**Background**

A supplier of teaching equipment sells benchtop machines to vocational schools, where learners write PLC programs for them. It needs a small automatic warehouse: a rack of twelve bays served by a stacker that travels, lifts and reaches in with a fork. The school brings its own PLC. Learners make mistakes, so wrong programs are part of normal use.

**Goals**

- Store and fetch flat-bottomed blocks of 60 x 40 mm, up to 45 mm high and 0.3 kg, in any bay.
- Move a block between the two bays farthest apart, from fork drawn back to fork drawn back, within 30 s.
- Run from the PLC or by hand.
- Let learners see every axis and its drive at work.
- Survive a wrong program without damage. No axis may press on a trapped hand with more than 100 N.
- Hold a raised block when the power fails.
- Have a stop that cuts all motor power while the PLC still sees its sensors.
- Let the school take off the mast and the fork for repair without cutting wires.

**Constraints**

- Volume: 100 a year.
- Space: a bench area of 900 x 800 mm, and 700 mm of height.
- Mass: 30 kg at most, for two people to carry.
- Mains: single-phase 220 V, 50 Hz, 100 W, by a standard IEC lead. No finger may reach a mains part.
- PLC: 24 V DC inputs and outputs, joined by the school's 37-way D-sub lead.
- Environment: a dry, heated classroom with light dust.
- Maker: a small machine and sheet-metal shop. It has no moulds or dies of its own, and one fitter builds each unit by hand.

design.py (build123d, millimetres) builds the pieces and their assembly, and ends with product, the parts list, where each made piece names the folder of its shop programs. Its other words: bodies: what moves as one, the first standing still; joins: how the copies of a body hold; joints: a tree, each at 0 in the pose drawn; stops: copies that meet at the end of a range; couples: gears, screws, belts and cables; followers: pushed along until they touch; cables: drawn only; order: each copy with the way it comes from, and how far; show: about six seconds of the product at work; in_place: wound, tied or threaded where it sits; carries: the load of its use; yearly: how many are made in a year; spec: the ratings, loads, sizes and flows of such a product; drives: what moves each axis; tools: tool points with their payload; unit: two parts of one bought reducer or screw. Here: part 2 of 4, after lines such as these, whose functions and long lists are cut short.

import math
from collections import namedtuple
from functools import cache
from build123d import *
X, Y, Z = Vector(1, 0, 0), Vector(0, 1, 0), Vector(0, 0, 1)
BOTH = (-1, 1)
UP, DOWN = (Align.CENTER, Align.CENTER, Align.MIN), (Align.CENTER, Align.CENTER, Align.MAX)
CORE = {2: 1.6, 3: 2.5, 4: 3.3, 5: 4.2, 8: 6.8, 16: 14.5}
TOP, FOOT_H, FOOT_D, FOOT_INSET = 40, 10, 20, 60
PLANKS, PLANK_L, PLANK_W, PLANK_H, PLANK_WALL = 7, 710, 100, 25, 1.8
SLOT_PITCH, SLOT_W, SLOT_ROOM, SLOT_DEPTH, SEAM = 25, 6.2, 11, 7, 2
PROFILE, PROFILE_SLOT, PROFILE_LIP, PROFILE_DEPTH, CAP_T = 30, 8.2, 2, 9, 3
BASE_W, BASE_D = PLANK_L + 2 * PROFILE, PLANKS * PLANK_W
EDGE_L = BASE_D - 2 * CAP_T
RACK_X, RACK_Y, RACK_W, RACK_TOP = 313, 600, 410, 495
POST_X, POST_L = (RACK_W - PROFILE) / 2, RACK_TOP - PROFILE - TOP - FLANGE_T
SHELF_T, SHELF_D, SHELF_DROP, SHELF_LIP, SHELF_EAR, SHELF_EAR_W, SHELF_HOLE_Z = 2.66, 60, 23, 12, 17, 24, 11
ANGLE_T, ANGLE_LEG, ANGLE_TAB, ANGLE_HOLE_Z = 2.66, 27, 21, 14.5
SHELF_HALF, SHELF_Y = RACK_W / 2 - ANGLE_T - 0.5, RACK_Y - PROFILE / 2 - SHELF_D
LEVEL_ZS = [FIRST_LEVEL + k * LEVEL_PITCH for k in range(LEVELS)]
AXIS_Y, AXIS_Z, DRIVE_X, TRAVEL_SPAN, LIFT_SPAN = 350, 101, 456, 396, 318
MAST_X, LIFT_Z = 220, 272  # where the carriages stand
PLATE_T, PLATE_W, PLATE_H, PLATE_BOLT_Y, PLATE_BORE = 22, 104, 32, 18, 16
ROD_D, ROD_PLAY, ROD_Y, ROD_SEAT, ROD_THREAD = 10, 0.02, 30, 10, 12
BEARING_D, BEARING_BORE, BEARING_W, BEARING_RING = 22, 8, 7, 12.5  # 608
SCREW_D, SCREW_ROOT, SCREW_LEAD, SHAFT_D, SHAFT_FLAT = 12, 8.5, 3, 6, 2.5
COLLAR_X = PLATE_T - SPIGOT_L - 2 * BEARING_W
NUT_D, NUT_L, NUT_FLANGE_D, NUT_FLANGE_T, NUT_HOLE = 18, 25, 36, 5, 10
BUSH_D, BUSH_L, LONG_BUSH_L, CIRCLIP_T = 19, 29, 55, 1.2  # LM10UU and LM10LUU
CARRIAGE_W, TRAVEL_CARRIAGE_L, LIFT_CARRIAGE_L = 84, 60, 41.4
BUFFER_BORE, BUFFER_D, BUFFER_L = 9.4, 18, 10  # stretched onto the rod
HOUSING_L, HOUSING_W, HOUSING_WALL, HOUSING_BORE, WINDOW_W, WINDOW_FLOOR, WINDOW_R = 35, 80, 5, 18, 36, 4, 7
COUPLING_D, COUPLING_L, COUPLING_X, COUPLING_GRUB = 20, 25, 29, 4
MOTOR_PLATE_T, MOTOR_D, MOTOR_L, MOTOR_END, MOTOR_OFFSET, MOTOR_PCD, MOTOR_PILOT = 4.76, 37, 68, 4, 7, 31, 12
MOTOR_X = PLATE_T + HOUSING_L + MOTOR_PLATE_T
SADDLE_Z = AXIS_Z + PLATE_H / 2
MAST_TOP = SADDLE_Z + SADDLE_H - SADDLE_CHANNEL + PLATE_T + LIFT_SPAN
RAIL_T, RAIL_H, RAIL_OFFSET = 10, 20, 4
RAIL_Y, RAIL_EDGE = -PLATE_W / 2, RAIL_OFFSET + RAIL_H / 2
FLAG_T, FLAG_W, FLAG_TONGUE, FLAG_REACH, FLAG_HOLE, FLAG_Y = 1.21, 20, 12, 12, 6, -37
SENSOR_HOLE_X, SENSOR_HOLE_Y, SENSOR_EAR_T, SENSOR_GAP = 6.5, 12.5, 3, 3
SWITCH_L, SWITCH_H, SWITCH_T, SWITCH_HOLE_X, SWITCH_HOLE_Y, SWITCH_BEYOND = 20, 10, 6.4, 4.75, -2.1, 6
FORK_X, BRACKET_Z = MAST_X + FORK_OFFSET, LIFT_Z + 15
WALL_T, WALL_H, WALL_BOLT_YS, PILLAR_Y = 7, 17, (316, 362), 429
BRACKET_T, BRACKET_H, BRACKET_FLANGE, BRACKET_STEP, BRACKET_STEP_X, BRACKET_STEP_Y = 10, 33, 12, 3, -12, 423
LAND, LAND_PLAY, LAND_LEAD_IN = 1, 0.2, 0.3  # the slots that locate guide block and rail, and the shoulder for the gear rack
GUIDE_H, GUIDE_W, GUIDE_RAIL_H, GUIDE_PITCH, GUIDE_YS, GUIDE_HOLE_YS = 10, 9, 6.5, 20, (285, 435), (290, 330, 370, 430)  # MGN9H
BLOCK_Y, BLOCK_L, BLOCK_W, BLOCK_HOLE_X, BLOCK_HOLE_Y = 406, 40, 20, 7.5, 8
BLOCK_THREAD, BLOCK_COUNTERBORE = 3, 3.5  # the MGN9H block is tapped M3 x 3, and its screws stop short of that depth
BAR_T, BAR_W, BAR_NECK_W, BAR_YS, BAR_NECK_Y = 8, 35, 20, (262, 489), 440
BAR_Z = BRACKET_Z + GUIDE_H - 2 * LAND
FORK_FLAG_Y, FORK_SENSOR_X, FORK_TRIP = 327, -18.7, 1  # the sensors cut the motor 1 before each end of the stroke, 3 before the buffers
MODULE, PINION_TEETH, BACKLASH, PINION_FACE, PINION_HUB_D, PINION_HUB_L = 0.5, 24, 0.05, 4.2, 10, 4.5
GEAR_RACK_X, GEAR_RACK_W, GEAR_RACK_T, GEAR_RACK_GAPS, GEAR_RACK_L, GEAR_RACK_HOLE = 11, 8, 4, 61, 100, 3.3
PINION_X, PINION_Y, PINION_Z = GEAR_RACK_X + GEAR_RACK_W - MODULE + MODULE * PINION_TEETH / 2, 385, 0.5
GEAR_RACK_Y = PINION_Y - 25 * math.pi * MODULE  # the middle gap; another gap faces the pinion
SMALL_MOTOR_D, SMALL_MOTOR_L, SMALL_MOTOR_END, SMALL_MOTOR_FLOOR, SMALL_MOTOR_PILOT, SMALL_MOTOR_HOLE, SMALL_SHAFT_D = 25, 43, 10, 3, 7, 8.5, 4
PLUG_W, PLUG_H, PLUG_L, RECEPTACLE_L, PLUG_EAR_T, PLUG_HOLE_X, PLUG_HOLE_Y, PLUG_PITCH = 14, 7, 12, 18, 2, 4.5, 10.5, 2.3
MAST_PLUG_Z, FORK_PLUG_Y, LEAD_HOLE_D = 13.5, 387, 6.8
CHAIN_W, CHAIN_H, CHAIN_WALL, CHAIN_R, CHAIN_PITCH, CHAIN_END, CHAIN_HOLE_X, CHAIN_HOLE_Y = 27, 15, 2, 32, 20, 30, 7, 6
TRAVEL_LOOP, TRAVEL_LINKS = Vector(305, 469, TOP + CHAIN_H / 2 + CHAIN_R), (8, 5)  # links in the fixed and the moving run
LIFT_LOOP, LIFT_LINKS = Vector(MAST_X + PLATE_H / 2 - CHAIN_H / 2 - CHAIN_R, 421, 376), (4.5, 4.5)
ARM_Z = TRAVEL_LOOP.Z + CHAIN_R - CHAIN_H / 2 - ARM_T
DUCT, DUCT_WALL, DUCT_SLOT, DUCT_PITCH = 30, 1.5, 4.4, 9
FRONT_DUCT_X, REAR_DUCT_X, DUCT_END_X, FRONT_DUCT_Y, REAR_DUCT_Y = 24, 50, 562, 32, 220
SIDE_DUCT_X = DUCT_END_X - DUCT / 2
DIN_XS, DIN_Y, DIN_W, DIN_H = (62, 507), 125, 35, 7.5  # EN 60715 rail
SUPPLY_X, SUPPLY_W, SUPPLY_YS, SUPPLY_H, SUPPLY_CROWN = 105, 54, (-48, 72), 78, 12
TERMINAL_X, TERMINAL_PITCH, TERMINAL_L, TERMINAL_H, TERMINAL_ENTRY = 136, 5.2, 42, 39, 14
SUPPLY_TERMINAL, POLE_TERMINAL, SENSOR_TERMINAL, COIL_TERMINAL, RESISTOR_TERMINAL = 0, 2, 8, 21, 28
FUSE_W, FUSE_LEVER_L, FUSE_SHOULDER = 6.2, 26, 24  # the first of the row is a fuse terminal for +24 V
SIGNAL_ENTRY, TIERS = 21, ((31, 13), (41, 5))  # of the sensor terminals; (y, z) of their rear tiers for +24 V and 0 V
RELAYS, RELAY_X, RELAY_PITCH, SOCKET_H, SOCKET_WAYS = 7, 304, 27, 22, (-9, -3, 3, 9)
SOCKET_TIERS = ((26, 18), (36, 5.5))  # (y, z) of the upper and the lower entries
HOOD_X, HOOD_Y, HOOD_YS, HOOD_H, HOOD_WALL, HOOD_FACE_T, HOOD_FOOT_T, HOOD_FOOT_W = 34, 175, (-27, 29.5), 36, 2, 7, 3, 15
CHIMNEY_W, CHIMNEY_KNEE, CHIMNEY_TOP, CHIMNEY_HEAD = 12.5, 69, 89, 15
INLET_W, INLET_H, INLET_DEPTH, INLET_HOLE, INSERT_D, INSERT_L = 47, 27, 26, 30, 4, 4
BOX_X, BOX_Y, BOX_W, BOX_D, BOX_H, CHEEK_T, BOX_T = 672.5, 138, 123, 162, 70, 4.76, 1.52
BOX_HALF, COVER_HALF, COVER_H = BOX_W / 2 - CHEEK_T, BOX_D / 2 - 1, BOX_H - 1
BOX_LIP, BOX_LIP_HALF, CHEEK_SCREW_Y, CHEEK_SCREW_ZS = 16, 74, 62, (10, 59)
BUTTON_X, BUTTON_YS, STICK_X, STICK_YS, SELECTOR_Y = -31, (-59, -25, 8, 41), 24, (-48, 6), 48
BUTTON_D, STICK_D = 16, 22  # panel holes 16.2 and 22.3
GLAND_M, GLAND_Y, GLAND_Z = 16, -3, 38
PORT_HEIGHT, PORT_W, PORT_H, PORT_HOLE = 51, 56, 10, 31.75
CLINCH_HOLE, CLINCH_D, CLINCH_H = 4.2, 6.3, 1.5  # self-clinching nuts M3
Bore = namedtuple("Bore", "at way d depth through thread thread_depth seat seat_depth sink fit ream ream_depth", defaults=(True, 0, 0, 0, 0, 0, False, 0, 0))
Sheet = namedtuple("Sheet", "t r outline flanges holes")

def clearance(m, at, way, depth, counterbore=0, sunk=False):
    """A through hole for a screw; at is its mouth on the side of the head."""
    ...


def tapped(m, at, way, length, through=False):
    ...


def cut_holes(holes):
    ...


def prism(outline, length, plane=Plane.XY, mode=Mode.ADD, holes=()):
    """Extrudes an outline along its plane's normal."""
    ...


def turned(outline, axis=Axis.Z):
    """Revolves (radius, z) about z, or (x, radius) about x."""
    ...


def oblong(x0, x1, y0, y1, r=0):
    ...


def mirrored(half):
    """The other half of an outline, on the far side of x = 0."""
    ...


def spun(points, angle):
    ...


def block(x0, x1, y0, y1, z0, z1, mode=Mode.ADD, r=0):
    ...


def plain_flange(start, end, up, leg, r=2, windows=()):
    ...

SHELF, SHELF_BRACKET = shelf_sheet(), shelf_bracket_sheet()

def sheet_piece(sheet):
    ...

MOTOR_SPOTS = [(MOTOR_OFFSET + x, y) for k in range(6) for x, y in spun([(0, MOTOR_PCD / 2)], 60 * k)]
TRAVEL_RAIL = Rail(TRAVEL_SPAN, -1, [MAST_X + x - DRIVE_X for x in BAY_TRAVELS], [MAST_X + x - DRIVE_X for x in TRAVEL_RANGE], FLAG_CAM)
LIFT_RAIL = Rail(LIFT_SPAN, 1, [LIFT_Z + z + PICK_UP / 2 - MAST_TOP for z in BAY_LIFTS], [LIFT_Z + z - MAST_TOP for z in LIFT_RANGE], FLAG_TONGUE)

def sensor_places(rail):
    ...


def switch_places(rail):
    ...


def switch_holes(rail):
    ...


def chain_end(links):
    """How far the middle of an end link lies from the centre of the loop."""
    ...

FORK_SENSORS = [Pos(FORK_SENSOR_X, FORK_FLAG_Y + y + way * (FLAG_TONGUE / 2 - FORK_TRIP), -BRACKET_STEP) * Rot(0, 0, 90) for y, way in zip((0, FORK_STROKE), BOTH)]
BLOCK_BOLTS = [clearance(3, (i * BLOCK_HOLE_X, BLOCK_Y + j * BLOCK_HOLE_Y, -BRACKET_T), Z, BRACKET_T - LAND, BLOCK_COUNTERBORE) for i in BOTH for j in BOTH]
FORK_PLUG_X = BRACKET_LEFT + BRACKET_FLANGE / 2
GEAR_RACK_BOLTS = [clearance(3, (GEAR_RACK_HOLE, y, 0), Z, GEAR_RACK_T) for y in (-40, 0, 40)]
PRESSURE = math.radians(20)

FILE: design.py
def make_gear_rack():
    line, slope, pitch = GEAR_RACK_W - MODULE, math.tan(PRESSURE), math.pi * MODULE
    gap = [(line + rise, side * (pitch / 4 + BACKLASH / 2 + rise * slope)) for side in BOTH for rise in (MODULE, -1.25 * MODULE)[::-side]]
    teeth = [(x, y + (k - GEAR_RACK_GAPS // 2) * pitch) for k in range(GEAR_RACK_GAPS) for x, y in gap]
    with BuildPart() as rack:
        prism([(0, -GEAR_RACK_L / 2), (GEAR_RACK_W, -GEAR_RACK_L / 2), *teeth, (GEAR_RACK_W, GEAR_RACK_L / 2), (0, GEAR_RACK_L / 2)], GEAR_RACK_T)
        cut_holes(GEAR_RACK_BOLTS)
    return rack.part


# ---------------------------------------------------------------- control box

BOX_BEND = 2 * BOX_T
BOX_SIDES = [((side * (BOX_HALF - BOX_BEND), -side * BOX_LIP_HALF), (side * (BOX_HALF - BOX_BEND), side * BOX_LIP_HALF)) for side in (1, -1)]
TRAY_BOLTS = [clearance(4, (i * 37.5, y - BOX_Y, BOX_T), -Z, BOX_T) for i in BOTH for y in (3 * SLOT_PITCH, 7 * SLOT_PITCH)]
PANEL_Z = COVER_H - BOX_T
BUTTON_SPOTS = [(BUTTON_X, y) for y in BUTTON_YS] + [(STICK_X, SELECTOR_Y)]
STICK_SPOTS = [(STICK_X, y) for y in STICK_YS]
PORT_BOLTS = [clearance(3, (side * PORT_HOLE, COVER_HALF, PORT_HEIGHT - PANEL_Z), -Y, BOX_T) for side in BOTH]
TRAY_NUTS, COVER_NUTS = (
    [Bore(Vector(i * BOX_HALF, j * CHEEK_SCREW_Y, z), X * -i, CLINCH_HOLE, BOX_T) for i in BOTH for j in BOTH] for z in (CHEEK_SCREW_ZS[0], CHEEK_SCREW_ZS[1] - PANEL_Z)
)


def box_cover_sheet():
    """Panel, front and back, with a lip to each cheek. z = 0 is the panel's underside."""
    edge, notch, leg = COVER_HALF - BOX_BEND, BOX_HALF - BOX_BEND, COVER_H - BOX_BEND
    front, back = ((-BOX_HALF, -edge), (BOX_HALF, -edge)), ((BOX_HALF, edge), (-BOX_HALF, edge))
    half = [*front, (BOX_HALF, -edge + 1), (notch - 1, -edge + 1), (notch - 1, -BOX_LIP_HALF), *BOX_SIDES[0], (notch - 1, BOX_LIP_HALF), (notch - 1, edge - 1), (BOX_HALF, edge - 1)]
    port = oblong(BOX_HALF - PORT_W / 2 - 0.3, BOX_HALF + PORT_W / 2 + 0.3, leg - PORT_HEIGHT - PORT_H / 2 - 0.3, leg - PORT_HEIGHT + PORT_H / 2 + 0.3, 1)
    flanges = [plain_flange(*front, -1, leg, 0), plain_flange(*back, -1, leg, 0, [port]), *(plain_flange(*side, -1, BOX_LIP - BOX_BEND) for side in BOX_SIDES)]
    holes = [Bore(Vector(x, y, BOX_T), -Z, d, BOX_T) for spots, d in ((BUTTON_SPOTS, BUTTON_D + 0.2), (STICK_SPOTS, STICK_D + 0.3)) for x, y in spots]
    holes += [*COVER_NUTS, *PORT_BOLTS]
    return Sheet(BOX_T, BOX_T, half + [(-x, -y) for x, y in half], flanges, holes)


BOX_COVER = box_cover_sheet()
BOX_TRAY = Sheet(BOX_T, BOX_T, [*BOX_SIDES[0], *BOX_SIDES[1]], [plain_flange(*side, 1, BOX_LIP - BOX_BEND) for side in BOX_SIDES], [*TRAY_BOLTS, *TRAY_NUTS])
CHEEK_OUTLINE = oblong(-BOX_D / 2, BOX_D / 2, 0, BOX_H, 2)


def cheek_bolts(out):
    return [clearance(3, (j * CHEEK_SCREW_Y, z, CHEEK_T * (out > 0)), Z * -out, CHEEK_T, sunk=True) for j in BOTH for z in CHEEK_SCREW_ZS]


GLAND_HOLE = tapped(GLAND_M, (GLAND_Y, GLAND_Z, 0), Z, CHEEK_T, True)
RIGHT_CHEEK = Sheet(CHEEK_T, 0, CHEEK_OUTLINE, (), cheek_bolts(1))
LEFT_CHEEK = Sheet(CHEEK_T, 0, CHEEK_OUTLINE, (), [*cheek_bolts(-1), GLAND_HOLE])


def make_box_cover():
    return sheet_piece(BOX_COVER)


def make_box_tray():
    return sheet_piece(BOX_TRAY)


def make_right_cheek():
    return sheet_piece(RIGHT_CHEEK)


def make_left_cheek():
    return sheet_piece(LEFT_CHEEK)


# ---------------------------------------------------------------- mains hood

HOOD_L = SUPPLY_X - SUPPLY_W / 2 - 0.5 - HOOD_X
CHIMNEY_Y, CHIMNEY_END = DIN_Y + SUPPLY_YS[1] + 0.3 - HOOD_Y, SUPPLY_X + 18 - HOOD_X
EARTH_TERMINAL_XS = [HOOD_X + HOOD_L - HOOD_WALL - 2 - k * TERMINAL_PITCH for k in (1, 0)]
HOOD_BOLTS = [clearance(4, (HOOD_FOOT_W / 2, side * 2 * SLOT_PITCH, HOOD_FOOT_T), -Z, HOOD_FOOT_T) for side in BOTH]
# The lid over the supply's mains screws lies on the chimney, and on an ear at each end of the terminal strip.
LID_T, LID_EAR, LID_XS = 2, 8, (CHIMNEY_END - 32.5, CHIMNEY_END + 4.5)
LID_SPOTS = [(x, CHIMNEY_Y - LID_EAR / 2) for x in LID_XS]
LID_OUTLINE = oblong(LID_XS[0] - LID_EAR / 2, LID_XS[1] + LID_EAR / 2, CHIMNEY_Y - 12, HOOD_YS[1], 2)
MAINS_LID = Sheet(LID_T, 0, LID_OUTLINE, (), [clearance(3, (x, y, LID_T), -Z, LID_T) for x, y in LID_SPOTS])
INSERT_HOLES = [Bore(Vector(0, side * INLET_HOLE, HOOD_H / 2), X, INSERT_D, INSERT_L + 1, False) for side in BOTH]
INSERT_HOLES += [Bore(Vector(x, y, CHIMNEY_TOP), -Z, INSERT_D, INSERT_L + 1, False) for x, y in LID_SPOTS]
EARTH_PORTS = [Bore(Vector(x - HOOD_X, HOOD_YS[0], DIN_H + TERMINAL_ENTRY), Y, 3.2, HOOD_WALL) for x in EARTH_TERMINAL_XS]


def chimney(inset):
    """(x, z): up beside the supply's vents, and over them to its mains terminals."""
    left, right, top, low = HOOD_L - CHIMNEY_W + inset, HOOD_L - inset, CHIMNEY_TOP - inset, CHIMNEY_TOP - CHIMNEY_HEAD + inset
    outer_knee = CHIMNEY_KNEE - inset * math.tan(math.radians(22.5))
    inner_knee = outer_knee - (right - left) * math.tan(math.radians(22.5))
    return [
        (left, inset), (right, inset), (right, inner_knee, 4), (right + low - inner_knee, low, 4),
        (CHIMNEY_END - inset, low, 1), (CHIMNEY_END - inset, top, 1), (left + top - outer_knee, top, 8), (left, outer_knee, 8),
    ]


def make_mains_hood():
    """A box round the inlet's terminals, and a flat chimney whose mouth lies on the supply's terminal strip."""
    (front, rear), wall, foot = HOOD_YS, HOOD_WALL, HOOD_BOLTS[1].at.Y + HOOD_FOOT_W / 2
    with BuildPart() as hood:
        block(0, HOOD_L, front, rear, 0, HOOD_H)
        block(0, HOOD_FACE_T, -INLET_HOLE - 5, INLET_HOLE + 5, 0, HOOD_H)
        block(0, HOOD_FOOT_W, -foot, foot, 0, HOOD_FOOT_T, r=3)
        prism(chimney(0), rear - CHIMNEY_Y, Plane.XZ.offset(-rear))
        block(CHIMNEY_END - 1.5, LID_XS[1] + LID_EAR / 2, CHIMNEY_Y, rear, CHIMNEY_TOP - LID_EAR - 1, CHIMNEY_TOP)
        for x in LID_XS:
            block(x - LID_EAR / 2, x + LID_EAR / 2, CHIMNEY_Y - LID_EAR, CHIMNEY_Y, CHIMNEY_TOP - LID_EAR - 1, CHIMNEY_TOP)
        block(HOOD_FACE_T, HOOD_L - wall, front + wall, rear - wall, wall, HOOD_H - wall, Mode.SUBTRACT)
        prism(chimney(wall), rear - CHIMNEY_Y - 2 * wall, Plane.XZ.offset(wall - rear), Mode.SUBTRACT)
        block(0, HOOD_FACE_T, -INLET_W / 2 - 0.3, INLET_W / 2 + 0.3, (HOOD_H - INLET_H) / 2 - 0.3, (HOOD_H + INLET_H) / 2 + 0.3, Mode.SUBTRACT)
        block(CHIMNEY_END - 27, CHIMNEY_END - wall - 1, CHIMNEY_Y, CHIMNEY_Y + wall, CHIMNEY_TOP - CHIMNEY_HEAD + wall + 1, CHIMNEY_TOP - wall - 0.5, Mode.SUBTRACT)
        cut_holes([*HOOD_BOLTS, *INSERT_HOLES, *EARTH_PORTS])
    return hood.part


def make_mains_lid():
    return sheet_piece(MAINS_LID)


# ---------------------------------------------------------------- bought pieces

HEADS = {  # head diameter and key by thread
    "ISO4762": {2: (3.8, 1.5), 3: (5.5, 2.5), 4: (7, 3), 5: (8.5, 4)},
    "ISO7380": {3: (5.7, 2), 4: (7.6, 2.5), 5: (9.5, 3), 8: (14, 5)},
    "ISO10642": {3: (6.72, 2), 8: (17.92, 5)},
    "ISO4026": {3: (3, 1.5), 4: (4, 2)},
}


def hexagon(flats):
    return [spun([(flats / math.sqrt(3), 0)], 60 * k)[0] for k in range(6)]


def disc(d, z0, z1, at=(0, 0), mode=Mode.ADD):
    with Locations((*at, z0)):
        Cylinder(d / 2, z1 - z0, align=UP, mode=mode)


@cache
def make_screw(standard, m, length):
    (d, key), r = HEADS[standard][m], m / 2
    head = {
        "ISO4762": [(r, 0), (d / 2, 0), (d / 2, 0.9 * m), (d / 2 - 0.1 * m, m)],
        "ISO7380": [(r, 0), (d / 2, 0), (d / 2, 0.1 * m), (0.37 * d, 0.38 * m), (0.22 * d, 0.55 * m)],
        "ISO10642": [(r, r - d / 2), (d / 2, 0)],
        "ISO4026": [(r, 0)],
    }[standard]
    top = head[-1][1]
    with BuildPart() as screw:
        turned([(0, -length), (0.76 * r, -length), (r, 0.12 * m - length), *head, (0, top)])
        prism(hexagon(key), 0.4 * m, Plane.XY.offset(top - 0.4 * m), Mode.SUBTRACT)
    return screw.part


def make_nut(m, flats, height):
    with BuildPart() as nut:
        prism(hexagon(flats), height)
        disc(m, 0, height, mode=Mode.SUBTRACT)
    return nut.part


def make_ring(bore, d, height):
    with BuildPart() as ring:
        disc(d, 0, height)
        disc(bore, 0, height, mode=Mode.SUBTRACT)
    return ring.part


def make_clip(groove, d, t, gap):
    with BuildPart() as clip:
        add(make_ring(groove, d, t))
        block(0, d, -gap / 2, gap / 2, 0, t, Mode.SUBTRACT)
    return clip.part


def make_slot_nut(m, slot, length=12, sprung=False):
    """z = 0 is the profile's face, and the slot runs along x. A sprung ball holds it in an upright slot; it is drawn as a peg"""
    lip, width, height = {6: (PLANK_WALL, 10, 3.4), 8: (PROFILE_LIP, 13, 4)}[slot]
    with BuildPart() as nut:
        block(-length / 2, length / 2, -width / 2, width / 2, -lip - height, -lip)
        block(-length / 2, length / 2, 0.05 - slot / 2, slot / 2 - 0.05, -lip, -0.5)
        disc(m, -lip - height, 0, mode=Mode.SUBTRACT)
        if sprung:
            disc(3, -PROFILE_DEPTH, -lip, (length / 2 - 1.8, 0))
    return nut.part


def make_dowel(d, length):
    with BuildPart() as dowel:
        disc(d, 0, length)
        chamfer(dowel.edges().filter_by(GeomType.CIRCLE), 0.1 * d)
    return dowel.part


def make_foot():
    with BuildPart() as foot:
        turned([(0, 0), (FOOT_D / 2 - 1, 0, 1.5), (FOOT_D / 2, FOOT_H), (3, FOOT_H), (3, FOOT_H + 7), (0, FOOT_H + 7)])
    return foot.part


def make_cap():
    """The ribs of its peg stand 0.3 proud; they are drawn as squeezed in the profile's core"""
    with BuildPart() as cap:
        block(-PROFILE / 2, PROFILE / 2, -PROFILE / 2, PROFILE / 2, 0, CAP_T, r=1.5)
        disc(CORE[8] + 0.04, -7, 0)
        disc(5, CAP_T - 0.4, CAP_T, mode=Mode.SUBTRACT)
    return cap.part


def make_bushing(length, grooves=0):
    """grooves: the distance between the circlips."""
    with BuildPart() as bushing:
        disc(BUSH_D - 0.02, -length / 2, length / 2)
        chamfer(bushing.edges().filter_by(GeomType.CIRCLE), 0.4)
        disc(ROD_D + 0.01, -length / 2, length / 2, mode=Mode.SUBTRACT)
        if grooves:
            with Locations((0, 0, grooves / 2), (0, 0, -grooves / 2 - CIRCLIP_T - 0.1)):
                add(make_ring(BUSH_D - 1, BUSH_D + 1, CIRCLIP_T + 0.1), mode=Mode.SUBTRACT)
    return bushing.part


THREAD_XS = (PLATE_T - 1, COUPLING_X - 1)  # M8 x 1 for the locknut


def make_lead_screw(span):
    """Rolled Tr12 x 3, bought with its ends turned. The thread is drawn as ring grooves"""
    r, root, journal, end = SCREW_D / 2, SCREW_ROOT / 2, BEARING_BORE / 2, COUPLING_X + COUPLING_L / 2 - 0.5
    idle = [(-span - BEARING_W - 4, 0), (-span - BEARING_W - 4, journal), *((-span - BEARING_W - x, journal - cut) for x, cut in ((0.95, 0), (0.95, 0.5), (0, 0.5), (0, 0))), (-span, journal), (-span, r)]
    thread = [(x + dx, radius) for x in range(3 - span, -3, SCREW_LEAD) for dx, radius in ((0, r), (0.45, root), (1.45, root), (1.9, r))]
    driven = [(COLLAR_X, r), (COLLAR_X, journal), (THREAD_XS[1], journal), (THREAD_XS[1], SHAFT_D / 2), (end, SHAFT_D / 2), (end, 0)]
    with BuildPart() as screw:
        turned(idle + thread + driven, Axis.X)
        block(COUPLING_X, end, -r, r, SHAFT_FLAT, r, Mode.SUBTRACT)
    return screw.part


NUT_BOLTS = [clearance(4, (NUT_FLANGE_T, i * NUT_HOLE, j * NUT_HOLE), -X, NUT_FLANGE_T) for i in BOTH for j in BOTH]


def make_lead_nut():
    bore, body = SCREW_D / 2 + 0.05, NUT_D / 2 - 0.02
    with BuildPart() as nut:
        turned([(-NUT_L, bore), (-NUT_L, body), (0, body), (0, NUT_FLANGE_D / 2), (NUT_FLANGE_T, NUT_FLANGE_D / 2), (NUT_FLANGE_T, bore)], Axis.X)
        block(-NUT_L, NUT_FLANGE_T, -NUT_FLANGE_D, NUT_FLANGE_D, 1 - PLATE_H / 2, PLATE_H / 2 - 1, Mode.INTERSECT)
        cut_holes(NUT_BOLTS)
    return nut.part


GRUB_XS = (COUPLING_X + COUPLING_GRUB, COUPLING_X + COUPLING_L - COUPLING_GRUB)
COUPLING_HOLES = [tapped(4, (x, 0, COUPLING_D / 2), -Z, COUPLING_D / 2 - 2, True) for x in GRUB_XS]


SLIP_X = COUPLING_X + COUPLING_L / 2


def make_coupling():
    """The screw's half of a slip coupling: a hub, and the sliding disc that takes up misalignment. Its inside is not drawn"""
    r, bore, disc_x = COUPLING_D / 2, SHAFT_D / 2 + 0.01, SLIP_X - 4
    with BuildPart() as hub:
        turned([(COUPLING_X, bore), (COUPLING_X, r), (disc_x, r), (disc_x, r - 0.5), (SLIP_X, r - 0.5), (SLIP_X, bore)], Axis.X)
        cut_holes(COUPLING_HOLES[:1])
    return hub.part


def make_slip_hub():
    """The motor's half: friction plates and their spring, under a setting ring that is sealed at the slip torque."""
    r, bore, ring_x, end = COUPLING_D / 2, SHAFT_D / 2 + 0.01, SLIP_X + 4, COUPLING_X + COUPLING_L
    with BuildPart() as hub:
        turned([(SLIP_X, bore), (SLIP_X, r), (ring_x, r), (ring_x, r - 1), (ring_x + 0.8, r - 1), (ring_x + 0.8, r), (end, r), (end, bore)], Axis.X)
        cut_holes(COUPLING_HOLES[1:])
    return hub.part


# Gearmotors: the output lies on z, and the body runs from its face at z = 0 toward +z.
MOTOR_HOLES = [tapped(3, (x, y, 0), Z, MOTOR_END, True) for x, y in MOTOR_SPOTS]
SMALL_MOTOR_HOLES = [tapped(3, (0, j * SMALL_MOTOR_HOLE, 0), Z, 5) for j in BOTH]
TAB, TAB_H = 8, 4  # solder tabs, either side of the body's centre


def make_gearhead_face():
    with BuildPart() as face:
        disc(MOTOR_D, 0, MOTOR_END, (MOTOR_OFFSET, 0))
        disc(MOTOR_PILOT - 0.04, -5.5, 0)
        disc(SHAFT_D + 0.04, -5.5, MOTOR_END, mode=Mode.SUBTRACT)
        cut_holes(MOTOR_HOLES)
    return face.part


def make_gearmotor():
    with BuildPart() as motor:
        disc(MOTOR_D, MOTOR_END, 24, (MOTOR_OFFSET, 0))
        disc(MOTOR_D - 1, 24, 24.6, (MOTOR_OFFSET, 0))
        disc(MOTOR_D, 24.6, MOTOR_L - MOTOR_END, (MOTOR_OFFSET, 0))
        disc(SHAFT_D + 0.04, MOTOR_END, 14, mode=Mode.SUBTRACT)
    return motor.part


def make_motor_end():
    with BuildPart() as end:
        disc(MOTOR_D, MOTOR_L - MOTOR_END, MOTOR_L, (MOTOR_OFFSET, 0))
        fillet(end.edges().filter_by(GeomType.CIRCLE).sort_by(Axis.Z)[-1], 1.5)
        disc(10, MOTOR_L, MOTOR_L + 3, (MOTOR_OFFSET, 0))
        for side in BOTH:
            block(MOTOR_OFFSET + side * TAB - 1.5, MOTOR_OFFSET + side * TAB + 1.5, -0.3, 0.3, MOTOR_L, MOTOR_L + TAB_H)
    return end.part


def make_motor_shaft(d, out, inside):
    with BuildPart() as shaft:
        disc(d - 0.02, -out, inside)
        block(-d, d, d / 2 - 0.5, d, -out, -0.3 * out, Mode.SUBTRACT)
    return shaft.part


def make_fork_motor():
    with BuildPart() as motor:
        disc(SMALL_MOTOR_D, 0, 21)
        disc(SMALL_MOTOR_D - 0.6, 21, SMALL_MOTOR_L - SMALL_MOTOR_END)
        disc(SMALL_MOTOR_PILOT - 0.04, -2.5, 0)
        disc(SMALL_SHAFT_D + 0.04, -2.5, 8, mode=Mode.SUBTRACT)
        cut_holes(SMALL_MOTOR_HOLES)
    return motor.part


def make_fork_motor_end():
    with BuildPart() as end:
        disc(SMALL_MOTOR_D - 0.6, SMALL_MOTOR_L - SMALL_MOTOR_END, SMALL_MOTOR_L)
        fillet(end.edges().filter_by(GeomType.CIRCLE).sort_by(Axis.Z)[-1], 1.5)
        for side in BOTH:
            block(-0.3, 0.3, side * TAB - 1.2, side * TAB + 1.2, SMALL_MOTOR_L, SMALL_MOTOR_L + TAB_H)
    return end.part


GUIDE_HOLES = [Bore(Vector(0, y, GUIDE_H - GUIDE_RAIL_H), Z, 3.5, GUIDE_RAIL_H, seat=6, seat_depth=3.5) for y in range(GUIDE_HOLE_YS[0], GUIDE_YS[1], GUIDE_PITCH)]
GUIDE_BOLTS = [hole for hole in GUIDE_HOLES if hole.at.Y in GUIDE_HOLE_YS]
BLOCK_HOLES = [tapped(3, (bolt.at.X, bolt.at.Y, 0), Z, BLOCK_THREAD) for bolt in BLOCK_BOLTS]


def guide_section(play):
    """The rail, which hangs under the bar, with a raceway in each flank."""
    half, low = GUIDE_W / 2 + play, GUIDE_H - GUIDE_RAIL_H - play
    flank = [(half, low), (half, low + 1 + 2 * play), (half - 1, low + 2 + play), (half, low + 3), (half, GUIDE_H)]
    return flank + mirrored(flank)


def make_guide_rail():
    with BuildPart() as rail:
        prism(guide_section(0), GUIDE_YS[1] - GUIDE_YS[0], Plane.XZ.offset(-GUIDE_YS[1]))
        cut_holes(GUIDE_HOLES)
    return rail.part


def make_guide_block():
    with BuildPart() as slider:
        block(-BLOCK_W / 2, BLOCK_W / 2, BLOCK_Y - BLOCK_L / 2, BLOCK_Y + BLOCK_L / 2, 0, GUIDE_H - 2)
        prism(guide_section(0.02), BLOCK_L, Plane.XZ.offset(-BLOCK_Y - BLOCK_L / 2), Mode.SUBTRACT)
        cut_holes(BLOCK_HOLES)
    return slider.part


SENSOR_BOLTS = [clearance(3, (i * SENSOR_HOLE_X, SENSOR_HOLE_Y, SENSOR_EAR_T), -Z, SENSOR_EAR_T) for i in BOTH]
SENSOR_FORK, SENSOR_EAR = 6.5, 17


def make_sensor():
    """The flag passes along x through the slot."""
    with BuildPart() as sensor:
        block(-3, 3, -SENSOR_FORK, SENSOR_FORK, 0, 9)
        block(-3, 3, -2.5, 2.5, SENSOR_GAP - 1, 9, Mode.SUBTRACT)
        block(-10, 10, SENSOR_FORK, SENSOR_EAR, 0, SENSOR_EAR_T, r=1)
        cut_holes(SENSOR_BOLTS)
    return sensor.part


def switch_bolts(side):
    return [Bore(Vector(i * SWITCH_HOLE_X, SWITCH_HOLE_Y, side * SWITCH_T / 2), Z * -side, 2.35, SWITCH_T) for i in BOTH]


LEVER_PIVOT, LEVER_SWING = Vector(-8.25, 6.65, 0), 16


def make_limit_switch():
    """The lever is hinged between its two ears and sprung by the plunger, which is drawn pressed"""
    with BuildPart() as switch:
        block(-SWITCH_L / 2, SWITCH_L / 2, -SWITCH_H / 2, SWITCH_H / 2, -SWITCH_T / 2, SWITCH_T / 2, r=0.5)
        for side in BOTH:
            block(-9.5, -7, SWITCH_H / 2, SWITCH_H / 2 + 2.5, *sorted((1.85 * side, 2.8 * side)))
        block(-4, -2, SWITCH_H / 2, SWITCH_H / 2 + 0.7, -1.5, 1.5)
        cut_holes(switch_bolts(1))
    return switch.part


def make_limit_lever():
    back = [(-9.5, 6.5), (-7, 6.5), (5, 9), (9, 11.6), (14.5, 6.5)]
    with BuildPart() as lever:
        prism(back + [(x, y + 0.3) for x, y in reversed(back)], 3.6, Plane.XY.offset(-1.8))
    return lever.part


RECEPTACLE_BOLTS = [clearance(3, (side * PLUG_HOLE_X, PLUG_HOLE_Y, PLUG_EAR_T), -Z, PLUG_EAR_T) for side in BOTH]
PLUG_MOUTH, PLUG_NOSE, LATCH_X, LATCH_W, BARB = -RECEPTACLE_L / 2, 8, -6, 5, 0.6


def plug_key(play):
    """(y, z) of the plug's nose: one corner is cut, so that it goes in one way only."""
    half, low, high = PLUG_W / 2 - 1 + play, 1 - play, PLUG_H - 1 + play
    return [(-half, low), (half, low), (half, high - 1.5), (half - 1.5, high), (-half, high)]


def make_receptacle():
    """Screwed down by an ear. The plug comes from -x, and the leads leave at +x."""
    half = RECEPTACLE_L / 2
    with BuildPart() as receptacle:
        block(-half, half, -PLUG_W / 2, PLUG_W / 2, 0, PLUG_H)
        block(-half, half, 0, PLUG_HOLE_Y + 3.3, 0, PLUG_EAR_T)
        prism([(PLUG_MOUTH, PLUG_H), (LATCH_X, PLUG_H), (LATCH_X, PLUG_H + BARB)], LATCH_W, Plane.XZ.offset(-LATCH_W / 2))
        prism(plug_key(0.1), PLUG_NOSE, Plane.YZ.offset(PLUG_MOUTH), Mode.SUBTRACT)
        cut_holes(RECEPTACLE_BOLTS)
    return receptacle.part


def make_plug():
    back, under, over = PLUG_MOUTH - PLUG_L, PLUG_H + BARB + 0.05, PLUG_H + 1.4
    latch = [(back, PLUG_H), (back + 3, PLUG_H), (back + 3, under), (LATCH_X + 0.1, under), (LATCH_X + 0.1, PLUG_H + 0.05), (LATCH_X + 1, PLUG_H + 0.05), (LATCH_X + 3, over), (back, over)]
    with BuildPart() as plug:
        block(back, PLUG_MOUTH, -PLUG_W / 2, PLUG_W / 2, 0.2, PLUG_H)
        prism(plug_key(0), PLUG_NOSE - 0.2, Plane.YZ.offset(PLUG_MOUTH))
        prism(latch, LATCH_W, Plane.XZ.offset(-LATCH_W / 2))
    return plug.part


WIRE, BUNDLE = 2, 3.3  # a wire's diameter; half the width of nine of them


def make_cable_tie():
    """Round a rail and the wires on its front, about the rail's centre line."""
    def loop(grow):
        half = [(RAIL_H / 2 + grow, RAIL_T / 2 + grow), (RAIL_H / 2 + grow, -RAIL_T / 2 - grow), (BUNDLE + grow, -RAIL_T / 2 - 2 * BUNDLE - grow, 1)]
        return half + mirrored(half)

    with BuildPart() as tie:
        prism(loop(0.8), 3.6, Plane((-1.8, 0, 0), x_dir=-Z, z_dir=X), holes=[loop(0)])
    return tie.part


def make_motor_tie():
    """Round a motor's end and its two wires, which lie at +x, so that no pull reaches the solder tabs."""
    def loop(grow):
        r = MOTOR_D / 2 + grow
        return [(r / math.cos(math.radians(30)), 0, 1.5 + grow), *(spun([(r / math.cos(math.radians(30)), 0, r)], 60 * k)[0] for k in range(1, 6))]

    with BuildPart() as tie:
        prism(loop(0.8), 2.5, Plane.XY.offset(MOTOR_L - MOTOR_END), holes=[loop(0)])
    return tie.part


CHAIN_BOLTS = [clearance(4, (side * CHAIN_HOLE_X, CHAIN_HOLE_Y, CHAIN_WALL), -Z, CHAIN_WALL) for side in BOTH]


def make_chain_end():
    """The end link of a drag chain: a floor on z = 0, two cheeks, and a cross bar where the links go on along x."""
    half, inner = CHAIN_END / 2, CHAIN_W / 2 - CHAIN_WALL
    with BuildPart() as link:
        prism([(-half, 0), (half, 0), (half, CHAIN_H), (-half, CHAIN_H, CHAIN_H / 2)], CHAIN_W, Plane.XZ.offset(-CHAIN_W / 2))
        block(-half, half - 3, -inner, inner, CHAIN_WALL, CHAIN_H, Mode.SUBTRACT)
        block(-half, half, -inner, inner, CHAIN_WALL, CHAIN_H - CHAIN_WALL, Mode.SUBTRACT)
        cut_holes(CHAIN_BOLTS)
    return link.part


# A duct runs along x from 0. openings: (side along y, from, to) where fingers are broken out; screws: (x, y) of the base's slots.
Duct = namedtuple("Duct", "place length openings screws")
SIDE_DUCT_Y, SIDE_DUCT_L = FRONT_DUCT_Y + DUCT / 2, REAR_DUCT_Y - FRONT_DUCT_Y - DUCT
FIELD_ENTRY, CONTROL_ENTRY = (74, 108), 100


def long_duct(x, y, inward, openings=()):
    length, slot = DUCT_END_X - x, round(y / SLOT_PITCH) * SLOT_PITCH - y
    return Duct(Pos(x, y, TOP), length, [(inward, length - DUCT + 2, length - 2), *openings], [(at, slot) for at in (70, length - 50)])


FRONT_DUCT = long_duct(FRONT_DUCT_X, FRONT_DUCT_Y, 1)
REAR_DUCT = long_duct(REAR_DUCT_X, REAR_DUCT_Y, -1, [(1, *(x - REAR_DUCT_X for x in FIELD_ENTRY))])
SIDE_DUCT = Duct(Pos(SIDE_DUCT_X, SIDE_DUCT_Y, TOP) * Rot(0, 0, 90), SIDE_DUCT_L, [(-1, *(CONTROL_ENTRY - SIDE_DUCT_Y + 7 * side for side in BOTH))], [(k * SLOT_PITCH - SIDE_DUCT_Y, 0) for k in (3, 7)])
DUCTS = (FRONT_DUCT, REAR_DUCT, SIDE_DUCT)


def duct_bolts(duct):
    return [clearance(4, (x, y, DUCT_WALL), -Z, DUCT_WALL) for x, y in duct.screws]


def duct_slots(duct):
    return [DUCT_PITCH * k for k in range(1, int(duct.length / DUCT_PITCH))]


def make_duct(duct):
    half, wall, top = DUCT / 2, DUCT_WALL, DUCT - DUCT_WALL
    side = [(half, 0), (half, top - 7), (half - 2, top - 5), (half - 2, top - 2.5), (half - wall, top - 2.5), (half - 2, top), (half - 2 - wall, top), (half - 2 - wall, top - 5.6), (half - wall, top - 7.6), (half - wall, wall)]
    with BuildPart() as channel:
        prism(side + mirrored(side), duct.length, Plane.YZ)
        with Locations(*((x, 0, 7) for x in duct_slots(duct))):
            Box(DUCT_SLOT, DUCT + 2, DUCT, align=UP, mode=Mode.SUBTRACT)
        for way, start, end in duct.openings:
            block(start, end, *sorted((0, way * DUCT)), wall + 1, DUCT, Mode.SUBTRACT)
        cut_holes(duct_bolts(duct))
    return channel.part


def make_duct_lid(duct):
    half, wall, top = DUCT / 2, DUCT_WALL, DUCT - DUCT_WALL
    side = [(half, DUCT, 1), (half, top - 4.5), (half - wall + 0.1, top - 4.5), (half - 1.95, top - 2.55), (half - wall + 0.1, top - 2.55), (half - wall + 0.1, top)]
    with BuildPart() as lid:
        prism(side + mirrored(side), duct.length, Plane.YZ)
    return lid.part


DIN_BOLTS = [clearance(4, (x, 0, 1 - DIN_H), -Z, 1) for x in (DIN_XS[0] + 15, sum(DIN_XS) / 2, DIN_XS[1] - 8)]
# What clips on the rail has z = 0 on the rail's lips, and this foot, from front to back.
RAIL_CATCH = [(DIN_W / 2 + 0.1, 0), (DIN_W / 2 + 0.1, -1.05), (DIN_W / 2 - 0.4, -1.05), (DIN_W / 2 + 0.4, -3.5), (DIN_W / 2 + 1.6, -3.5), (DIN_W / 2 + 1.6, 0)]
RAIL_FOOT = mirrored(RAIL_CATCH) + RAIL_CATCH

def make_din_rail():
    side = [(13.5, -DIN_H), (13.5, -1), (DIN_W / 2, -1), (DIN_W / 2, 0), (12.5, 0), (12.5, 1 - DIN_H)]
    with BuildPart() as rail:
        prism(side + mirrored(side), DIN_XS[1] - DIN_XS[0], Plane.YZ.offset(DIN_XS[0]))
        cut_holes(DIN_BOLTS)
    return rail.part


def rail_body(side, width):
    """A body with this outline on each side of the rail."""
    prism(RAIL_FOOT + side + mirrored(side), width, Plane.YZ.offset(-width / 2))


TERMINAL_BAR, TERMINAL_SCREW_Y = TERMINAL_L / 2 - 4, 7.5
TERMINAL_SIDE = [(TERMINAL_L / 2, 0), (TERMINAL_L / 2, 24), (13, 29), (12, TERMINAL_H), (3, TERMINAL_H), (3, TERMINAL_H - 3)]
SENSOR_POLES = COIL_TERMINAL - SENSOR_TERMINAL
POLE_XS = [(k - (SENSOR_POLES - 1) / 2) * TERMINAL_PITCH for k in range(SENSOR_POLES)]


def current_bar(level, earthed=False, x=0, mode=Mode.ADD):
    """An earthed one stands on the rail's lips."""
    block(x - 1.7, x + 1.7, -TERMINAL_BAR, TERMINAL_BAR, level - 2, level + 2, mode)
    for side in BOTH * earthed:
        block(x - 1.7, x + 1.7, *sorted((side * (TERMINAL_BAR - 4), side * TERMINAL_BAR)), 0, level, mode)


def clamp_holes(level, x=0):
    """A wire's entry and a screw's funnel at each end of a current bar."""
    entries = [Bore(Vector(x, side * TERMINAL_L / 2, level), Y * -side, 3.2, TERMINAL_L / 2 - TERMINAL_BAR) for side in BOTH]
    return entries + [Bore(Vector(x, side * TERMINAL_SCREW_Y, TERMINAL_H), -Z, 3.3, TERMINAL_H - level) for side in BOTH]


def make_terminal_bar(level=TERMINAL_ENTRY, earthed=False):
    """The current bar with its two clamp screws."""
    with BuildPart() as bar:
        current_bar(level, earthed)
        for side in BOTH:
            disc(3.2, level, TERMINAL_H - 6, (0, side * TERMINAL_SCREW_Y))
    return bar.part


def make_terminal(earthed=False):
    with BuildPart() as terminal:
        rail_body(TERMINAL_SIDE, TERMINAL_PITCH - 0.1)
        current_bar(TERMINAL_ENTRY, earthed, mode=Mode.SUBTRACT)
        cut_holes(clamp_holes(TERMINAL_ENTRY))
    return terminal.part


def bus_bar(y=0, z=0, mode=Mode.ADD):
    """Along a tier whose entries lie at (y, z)."""
    block(POLE_XS[0] - 1.7, POLE_XS[-1] + 1.7, y - 8, y - 4, z - 2, z + 2, mode)


def make_sensor_bus():
    with BuildPart() as bus:
        bus_bar()
        for x in POLE_XS:
            disc(3.2, 0, 3.5, (x, -6))
    return bus.part


def make_sensor_terminals():
    """Each pole passes a signal, and has a clamp on each of the two supply buses behind."""
    width = SENSOR_POLES * TERMINAL_PITCH - 0.1
    with BuildPart() as strip:
        rail_body(TERMINAL_SIDE, width)
        for y, z in TIERS:
            block(-width / 2, width / 2, TERMINAL_L / 2, y, 0, z + 4)
        for y, z in TIERS:
            bus_bar(y, z, Mode.SUBTRACT)
            cut_holes([hole for x in POLE_XS for hole in (Bore(Vector(x, y, z), -Y, 3.2, 4), Bore(Vector(x, y - 6, z + 4), -Z, 3.3, 4))])
        for x in POLE_XS:
            current_bar(SIGNAL_ENTRY, x=x, mode=Mode.SUBTRACT)
        cut_holes([hole for x in POLE_XS for hole in clamp_holes(SIGNAL_ENTRY, x)])
        with Locations(*((x + TERMINAL_PITCH / 2, 0, TERMINAL_ENTRY) for x in POLE_XS[:-1])):
            Box(0.3, TERMINAL_L, TERMINAL_H, align=UP, mode=Mode.SUBTRACT)
    return strip.part


def make_fork_resistor():
    """A wire-wound resistor in a terminal housing, between the two clamps in front."""
    with BuildPart() as module:
        rail_body(TERMINAL_SIDE, 2 * TERMINAL_PITCH - 0.1)
        cut_holes([Bore(Vector(side * TERMINAL_PITCH / 2, -TERMINAL_L / 2, TERMINAL_ENTRY), Y, 3.2, TERMINAL_L / 2 - TERMINAL_BAR) for side in BOTH])
        cut_holes([Bore(Vector(i * TERMINAL_PITCH / 2, j * TERMINAL_SCREW_Y, TERMINAL_H), -Z, 3.3, 6) for i in BOTH for j in BOTH])
    return module.part


def make_fuse_terminal():
    """The fuse lies between the two clamps, in a lever that swings up to change it. The lever is drawn shut"""
    with BuildPart() as module:
        rail_body([(TERMINAL_L / 2, 0), (TERMINAL_L / 2, FUSE_SHOULDER), (FUSE_LEVER_L / 2, FUSE_SHOULDER), (FUSE_LEVER_L / 2, TERMINAL_H, 2)], FUSE_W - 0.1)
        cut_holes([Bore(Vector(0, side * TERMINAL_L / 2, TERMINAL_ENTRY), Y * -side, 3.2, TERMINAL_L / 2 - TERMINAL_BAR) for side in BOTH])
        cut_holes([Bore(Vector(0, side * TERMINAL_BAR, FUSE_SHOULDER), -Z, 3.3, 6) for side in BOTH])
    return module.part


def make_end_clamp():
    with BuildPart() as clamp:
        rail_body([(23, 0), (23, 26), (14, 36)], 9)
        cut_holes([Bore(Vector(0, side * 8, 36), -Z, 5, 6) for side in BOTH])
    return clamp.part


def make_relay_socket():
    (step, _), (end, low) = SOCKET_TIERS
    with BuildPart() as socket:
        rail_body([(end, 0), (end, 2 * low), (step, 2 * low), (step, SOCKET_H + 3), (15, SOCKET_H + 3), (15, SOCKET_H)], RELAY_PITCH - 0.5)
        cut_holes([Bore(Vector(x, side * y, z), Y * -side, 3, 3) for x in SOCKET_WAYS for side in BOTH for y, z in SOCKET_TIERS])
        cut_holes([Bore(Vector(x, side * (y - 5), z), -Z, 4.6, 2) for x in SOCKET_WAYS for side in BOTH for y, z in ((step, SOCKET_H + 3), (end, 2 * low))])
    return socket.part


def make_relay():
    with BuildPart() as relay:
        block(-10.75, 10.75, -14, 14, SOCKET_H, SOCKET_H + 34, r=1.5)
        fillet(relay.edges().group_by(Axis.Z)[-1], 1)
        block(-4, 4, -9, -4, SOCKET_H + 33.4, SOCKET_H + 34, Mode.SUBTRACT)
    return relay.part


SUPPLY_WAYS, SUPPLY_ENTRY, SUPPLY_STRIP = (-12, -4, 4), SUPPLY_H - 4, 12


def make_supply_case():
    """Vented at both ends, with a crowned face between the two terminal strips."""
    (front, rear), half, shoulder = SUPPLY_YS, SUPPLY_W / 2, SUPPLY_H - 9
    crown = [(rear, 0), (rear, shoulder), (rear - SUPPLY_STRIP, shoulder), (rear - SUPPLY_STRIP, SUPPLY_H + 3), ((front + rear) / 2, SUPPLY_H + SUPPLY_CROWN + 6, 150), (front + SUPPLY_STRIP, SUPPLY_H + 3), (front + SUPPLY_STRIP, shoulder), (front, shoulder), (front, 0)]
    with BuildPart() as case:
        prism(RAIL_FOOT + crown, SUPPLY_W, Plane.YZ.offset(-half))
        block(1 - half, half - 1, front + 1, rear - 1, 1, shoulder - 1, Mode.SUBTRACT)
        with Locations(*((x, y, z) for x in range(-21, 22, 7) for y in SUPPLY_YS for z in range(7, 64, 7))):
            Box(5.2, 3, 5.2, mode=Mode.SUBTRACT)
        for d, at in ((5, (-16, 40)), (3, (-14, -14)), (3, (6, -14))):  # trimmer and two lamps
            disc(d, SUPPLY_H + 4, SUPPLY_H + 2 * SUPPLY_CROWN, at, Mode.SUBTRACT)
    return case.part


def make_supply_works():
    with BuildPart() as works:
        block(2 - SUPPLY_W / 2, SUPPLY_W / 2 - 2, SUPPLY_YS[0] + 4, SUPPLY_YS[1] - 4, 1, SUPPLY_H - 12)
    return works.part


def make_supply_strip():
    """Three screw terminals, entered from -y."""
    with BuildPart() as strip:
        block(-18, 10, 0, SUPPLY_STRIP, SUPPLY_H - 9, SUPPLY_H + 2)
        cut_holes([Bore(Vector(x, 0, SUPPLY_ENTRY), Y, 3.4, 3) for x in SUPPLY_WAYS] + [Bore(Vector(x, 7, SUPPLY_H + 2), -Z, 4.6, 2) for x in SUPPLY_WAYS])
    return strip.part


# Panel controls: z = 0 is the panel's face.
BUTTON_DEPTH, STICK_DEPTH, PANEL_THREAD = 28, 44, 10


def make_control_body():
    with BuildPart() as body:
        turned([(0, -BUTTON_DEPTH), (7, -BUTTON_DEPTH), (7, -PANEL_THREAD), (BUTTON_D / 2, -PANEL_THREAD), (BUTTON_D / 2, 0), (9.2, 0), (8.8, 6, 0.6), (0, 6)])
    return body.part


def make_lens():
    with BuildPart() as lens:
        turned([(0, 6), (7.5, 6), (7.5, 11, 2.5), (0, 11.6)])
    return lens.part


def make_mushroom():
    with BuildPart() as head:
        turned([(0, 6), (6, 6), (6, 12), (11.5, 13), (11.5, 20, 3), (0, 22.5)])
    return head.part


def make_selector_knob():
    with BuildPart() as knob:
        disc(15, 6, 9)
        prism([(-7, 9), (7, 9), (6, 17, 2), (-6, 17, 2)], 4.6, Plane.YZ.offset(-2.3))
    return knob.part


def make_joystick_body():
    with BuildPart() as body:
        turned([(0, -STICK_DEPTH), (10, -STICK_DEPTH), (10, -PANEL_THREAD), (STICK_D / 2, -PANEL_THREAD), (STICK_D / 2, 0), (14, 0), (13, 6, 1.5), (0, 6)])
    return body.part


def make_joystick_lever():
    """Boot, stem and grip."""
    with BuildPart() as lever:
        turned([(0, 6), (10.5, 6), (10.5, 11, 3), (7.5, 19), (4.5, 31, 2), (1.8, 32), (1.8, 41), (3.6, 43), (4.6, 58, 3.5), (0, 58)])
    return lever.part


def make_gland():
    m, flats, nut, length = GLAND_M, 19, 21.2, 25
    with BuildPart() as gland:
        turned([(0, -8), (m / 2, -8), (m / 2, 0), (0.46 * m, 0), (0.46 * m, 5.5), (nut / 2, 5.5), (nut / 2, length - 5, 3), (0.47 * m, length), (0, length)])
        prism(hexagon(flats), 3.5)
        disc(m - 5, -8, length, mode=Mode.SUBTRACT)
    return gland.part


INLET_BOLTS = [clearance(3, (side * INLET_HOLE, 0, 2), -Z, 2) for side in BOTH]


def make_inlet():
    """IEC C14 with fuse drawer and rocker."""
    with BuildPart() as inlet:
        block(-INLET_HOLE - 5, INLET_HOLE + 5, -15.5, 15.5, 0, 2, r=4)
        block(-INLET_W / 2, INLET_W / 2, -INLET_H / 2, INLET_H / 2, -INLET_DEPTH, 0, r=1)
        prism([(-21, -8), (-17, -12), (-5, -12), (-5, 12), (-17, 12), (-21, 8)], 16, Plane.XY.offset(-14), Mode.SUBTRACT)
        for x, y in ((-11, -7), (-11, 7), (-15, 0)):
            block(x - 2, x + 2, y - 1, y + 1, -14, -1)
        block(-3, 6, -11, 11, 2, 3)
        prism([(-9, 2), (9, 2), (9, 6), (-9, 3)], 12, Plane.YZ.offset(9))
        cut_holes(INLET_BOLTS)
    return inlet.part


JACK_SCREW_L = 5.5
PORT_THREADS = [tapped(3, (side * PORT_HOLE, 0, -BOX_T), -Z, JACK_SCREW_L - 1, True) for side in BOTH]


def make_plc_socket():
    """D-sub, 37 ways. Its flange lies behind the wall, and has two threaded bushes for the jack screws."""
    with BuildPart() as socket:
        block(-PORT_HOLE - 3.2, PORT_HOLE + 3.2, -6.3, 6.3, -BOX_T - 1, -BOX_T, r=1)
        block(-PORT_W / 2, PORT_W / 2, -PORT_H / 2, PORT_H / 2, -8, -BOX_T, r=1)
        prism([(-26.2, -4, 2), (26.2, -4, 2), (27.6, 4, 2), (-27.6, 4, 2)], 6, Plane.XY.offset(-BOX_T))
        for hole in PORT_THREADS:
            disc(5.6, -BOX_T - hole.depth, -BOX_T, (hole.at.X, 0))
        cut_holes(PORT_THREADS)
    return socket.part


def make_jack_screw():
    with BuildPart() as post:
        prism(hexagon(4.75), 4.8)
        disc(3, -JACK_SCREW_L, 0)
        disc(2.3, 1, 4.8, mode=Mode.SUBTRACT)
    return post.part


def make_insert():
    with BuildPart() as insert:
        disc(INSERT_D, -INSERT_L, 0)
        disc(3, -INSERT_L, 0, mode=Mode.SUBTRACT)
    return insert.part


def make_clinch_nut():
    with BuildPart() as nut:
        turned([(1.5, -0.9), (CLINCH_HOLE / 2, -0.9), (CLINCH_HOLE / 2, 0), (CLINCH_D / 2, 0), (CLINCH_D / 2, CLINCH_H), (1.5, CLINCH_H)])
    return nut.part


LUG_T, LUG_L, LUG_BARREL, LOCK_WASHER_T = 0.8, 13, 3.4, 0.5


def make_lock_washer():
    """DIN 6798 A 4.3, drawn pressed flat and without its teeth"""
    return make_ring(4.3, 8, LOCK_WASHER_T)


def make_lug():
    with BuildPart() as lug:
        add(make_ring(4.3, 9, LUG_T))
        block(3, LUG_L, -1, 1, 0, LUG_T)
        with Locations(Plane((LUG_L, 0, LUG_BARREL / 2), z_dir=X)):
            Cylinder(LUG_BARREL / 2 - 0.1, 7, align=DOWN)
    return lug.part


# ---------------------------------------------------------------- places

def on_z(at, way):
    return Location(Plane(at, z_dir=way))


def heads(places, holes):
    """Where a screw sits in each of the holes, on each of the placed copies."""
    return [place * on_z(hole.at + hole.way * hole.seat_depth, -hole.way) for place in places for hole in holes]


def on_washers(washers):
    """Where a screw sits on each of the lock washers. All short screws through sheet metal into slot nuts have one"""
    return [washer * Pos(0, 0, LOCK_WASHER_T) for washer in washers]


def behind(place, holes):
    """Where a nut sits at the far end of each of the holes."""
    return [place * on_z(hole.at + hole.way * hole.depth, hole.way) for hole in holes]


def pins(place, holes):
    """Where a dowel stands in each of the holes."""
    return [place * on_z(hole.at + hole.way * hole.ream_depth, -hole.way) for hole in holes]


def under(screws):
    """The slot nuts in the base under these screws."""
    return [Pos(screw.position.X, screw.position.Y, TOP) for screw in screws]


ALONG_X = Location(Plane.YZ)  # turns z to x, and x to y
PLANK_PLACES = [Pos(PROFILE, k * PLANK_W, TOP - PLANK_H) for k in range(PLANKS)]
EDGE_XS = (PROFILE / 2, BASE_W - PROFILE / 2)
EDGE_PLACES = [Location(Plane((x, CAP_T, TOP - PROFILE / 2), x_dir=Z * side, z_dir=Y)) for x, side in zip(EDGE_XS, BOTH)]
FOOT_PLACES = [Pos(x, y, 0) for x in EDGE_XS for y in (FOOT_INSET, BASE_D - FOOT_INSET)]
FLANGE_PLACES = [Pos(RACK_X + side * POST_X, RACK_Y, TOP) for side in BOTH]
BEAM_PLACE = Pos(RACK_X - RACK_W / 2, RACK_Y, RACK_TOP - PROFILE / 2) * ALONG_X
CAP_PLACES = [place * end for place, length in (*((edge, EDGE_L) for edge in EDGE_PLACES), (BEAM_PLACE, RACK_W)) for end in (Rot(180, 0, 0), Pos(0, 0, length))]
SHELF_PLACES = [Pos(RACK_X, SHELF_Y, z - SHELF_T) for z in LEVEL_ZS]
LEFT_BRACKETS, RIGHT_BRACKETS = ([Pos(RACK_X + side * RACK_W / 2, SHELF_Y, z - SHELF_DROP - ANGLE_T) for z in LEVEL_ZS] for side in BOTH)
RACK_WASHERS = heads(LEFT_BRACKETS, [hole._replace(at=hole.at + X * PROFILE) for hole in SHELF_BRACKET.holes]) + heads(RIGHT_BRACKETS, SHELF_BRACKET.holes) + heads(SHELF_PLACES, SHELF.holes)
RACK_SCREWS = on_washers(RACK_WASHERS)
POST_NUTS = [Location(Plane((screw.position.X, RACK_Y - PROFILE / 2, screw.position.Z), x_dir=Z, z_dir=-Y)) for screw in RACK_SCREWS]

TRAVEL = Pos(DRIVE_X, AXIS_Y, AXIS_Z)
LIFT = Location(Plane((MAST_X, AXIS_Y, MAST_TOP), x_dir=Z, z_dir=-X))
AXES, RAILS = (TRAVEL, LIFT), (TRAVEL_RAIL, LIFT_RAIL)
DRIVES = (TRAVEL, LIFT * Rot(180, 0, 0))  # the windows face up and to the right
IDLE_PLATES = [axis * Pos(-rail.span, 0, 0) for axis, rail in zip(AXES, RAILS)]
HOUSINGS = [drive * Pos(PLATE_T, 0, 0) for drive in DRIVES]
GUARDS = [housing * Pos(0, 0, PLATE_H / 2) for housing in HOUSINGS]
MOTOR_PLATES = [housing * Pos(HOUSING_L, 0, 0) * ALONG_X for housing in HOUSINGS]
MOTORS = [drive * Pos(MOTOR_X, 0, 0) * ALONG_X for drive in DRIVES]
BEARINGS = [axis * Pos(x, 0, 0) * ALONG_X for axis, rail in zip(AXES, RAILS) for x in (-rail.span - BEARING_W, COLLAR_X, COLLAR_X + BEARING_W)]
BUFFERS = [axis * Pos(x, ROD_Y, 0) * ALONG_X for axis, rail in zip(AXES, RAILS) for x in (-rail.span, -BUFFER_L)]
TRAVEL_CARRIAGE, LIFT_CARRIAGE = TRAVEL * Pos(MAST_X - DRIVE_X, 0, 0), LIFT * Pos(LIFT_Z - MAST_TOP, 0, 0)
NUTS = [TRAVEL_CARRIAGE * Pos(TRAVEL_CARRIAGE_L / 2, 0, 0), LIFT_CARRIAGE * Rot(0, 0, 180) * Pos(LIFT_CARRIAGE_L / 2, 0, 0)]
RISERS = [Pos(x, AXIS_Y, TOP) * Rot(0, 0, 180) for x in (DRIVE_X - TRAVEL_SPAN - PLATE_T / 2, DRIVE_X + PLATE_T / 2)]
SADDLE, ARM = Pos(MAST_X, AXIS_Y, SADDLE_Z), Pos(MAST_X, AXIS_Y, ARM_Z)
# A chain bends about y round its origin, and its fixed run lies at -z. floors: the side along z where each end link is screwed on.
Chain = namedtuple("Chain", "place links floors fixed moving")
TRAVEL_CHAIN = Chain(Pos(TRAVEL_LOOP), TRAVEL_LINKS, (-1, -1), "frame", "mast")
LIFT_CHAIN = Chain(Location(Plane(LIFT_LOOP, x_dir=Z, z_dir=X)), LIFT_LINKS, (-1, 1), "mast", "lift carriage")
CHAIN_ENDS = [
    chain.place * Pos(-chain_end(links), 0, run * CHAIN_R + floor * CHAIN_H / 2) * Rot(90 + 90 * floor, 0, 0)
    for chain in (TRAVEL_CHAIN, LIFT_CHAIN) for links, run, floor in zip(chain.links, BOTH, chain.floors)
]

BRACKET, BAR = Pos(FORK_X, 0, BRACKET_Z), Pos(FORK_X, 0, BAR_Z)
GUIDE_PLACE, BLADE_PLACE, NOSE_PLACE = BRACKET * Pos(0, 0, -LAND), BRACKET * Pos(0, 0, WALL_H), BAR * Pos(0, 0, BAR_T)
GEAR_RACK = BAR * Pos(GEAR_RACK_X, GEAR_RACK_Y, LAND - GEAR_RACK_T)
PINION = BRACKET * Pos(PINION_X, PINION_Y, PINION_Z)
FORK_MOTOR = BRACKET * Pos(PINION_X, PINION_Y, -SMALL_MOTOR_FLOOR) * Rot(180, 0, 0)
FLAGS = [TRAVEL_CARRIAGE * Pos(0, FLAG_Y, -PLATE_H / 2) * Rot(0, 180, 0), LIFT_CARRIAGE * Pos(0, FLAG_Y, PLATE_H / 2), BAR * Location(Plane((-BAR_W / 2, FORK_FLAG_Y, BAR_T / 2), x_dir=-Y, z_dir=-X))]
SENSORS = [axis * place for axis, rail in zip(AXES, RAILS) for place in sensor_places(rail)] + [BRACKET * place for place in FORK_SENSORS]
SWITCHES = [axis * place for axis, rail in zip(AXES, RAILS) for place in switch_places(rail)]
SWITCH_SCREWS = [axis * on_z(hole.at - hole.way * SWITCH_T, -hole.way) for axis, rail in zip(AXES, RAILS) for hole in switch_holes(rail)]
TIES = [axis * Pos(x + past, RAIL_Y - RAIL_T / 2, rail.side * RAIL_OFFSET) for axis, rail, past in zip(AXES, RAILS, (18, 26)) for x in rail.stations]
PLUGS = [
    place * Location(Plane(ear, x_dir=-Y, z_dir=out)) * Pos(0, -PLUG_HOLE_Y, 0)
    for place, ear, out in ((SADDLE, (-TRAVEL_CARRIAGE_L / 2, 0, MAST_PLUG_Z), -X), (BRACKET, (FORK_PLUG_X, FORK_PLUG_Y, -BRACKET_H), -Z))
]
MOTOR_TIES = [motor * Pos(MOTOR_OFFSET, 0, 0) * Rot(0, 0, angle) for motor, angle in zip(MOTORS, (-60, -110))]

DIN = Pos(0, DIN_Y, TOP + DIN_H)
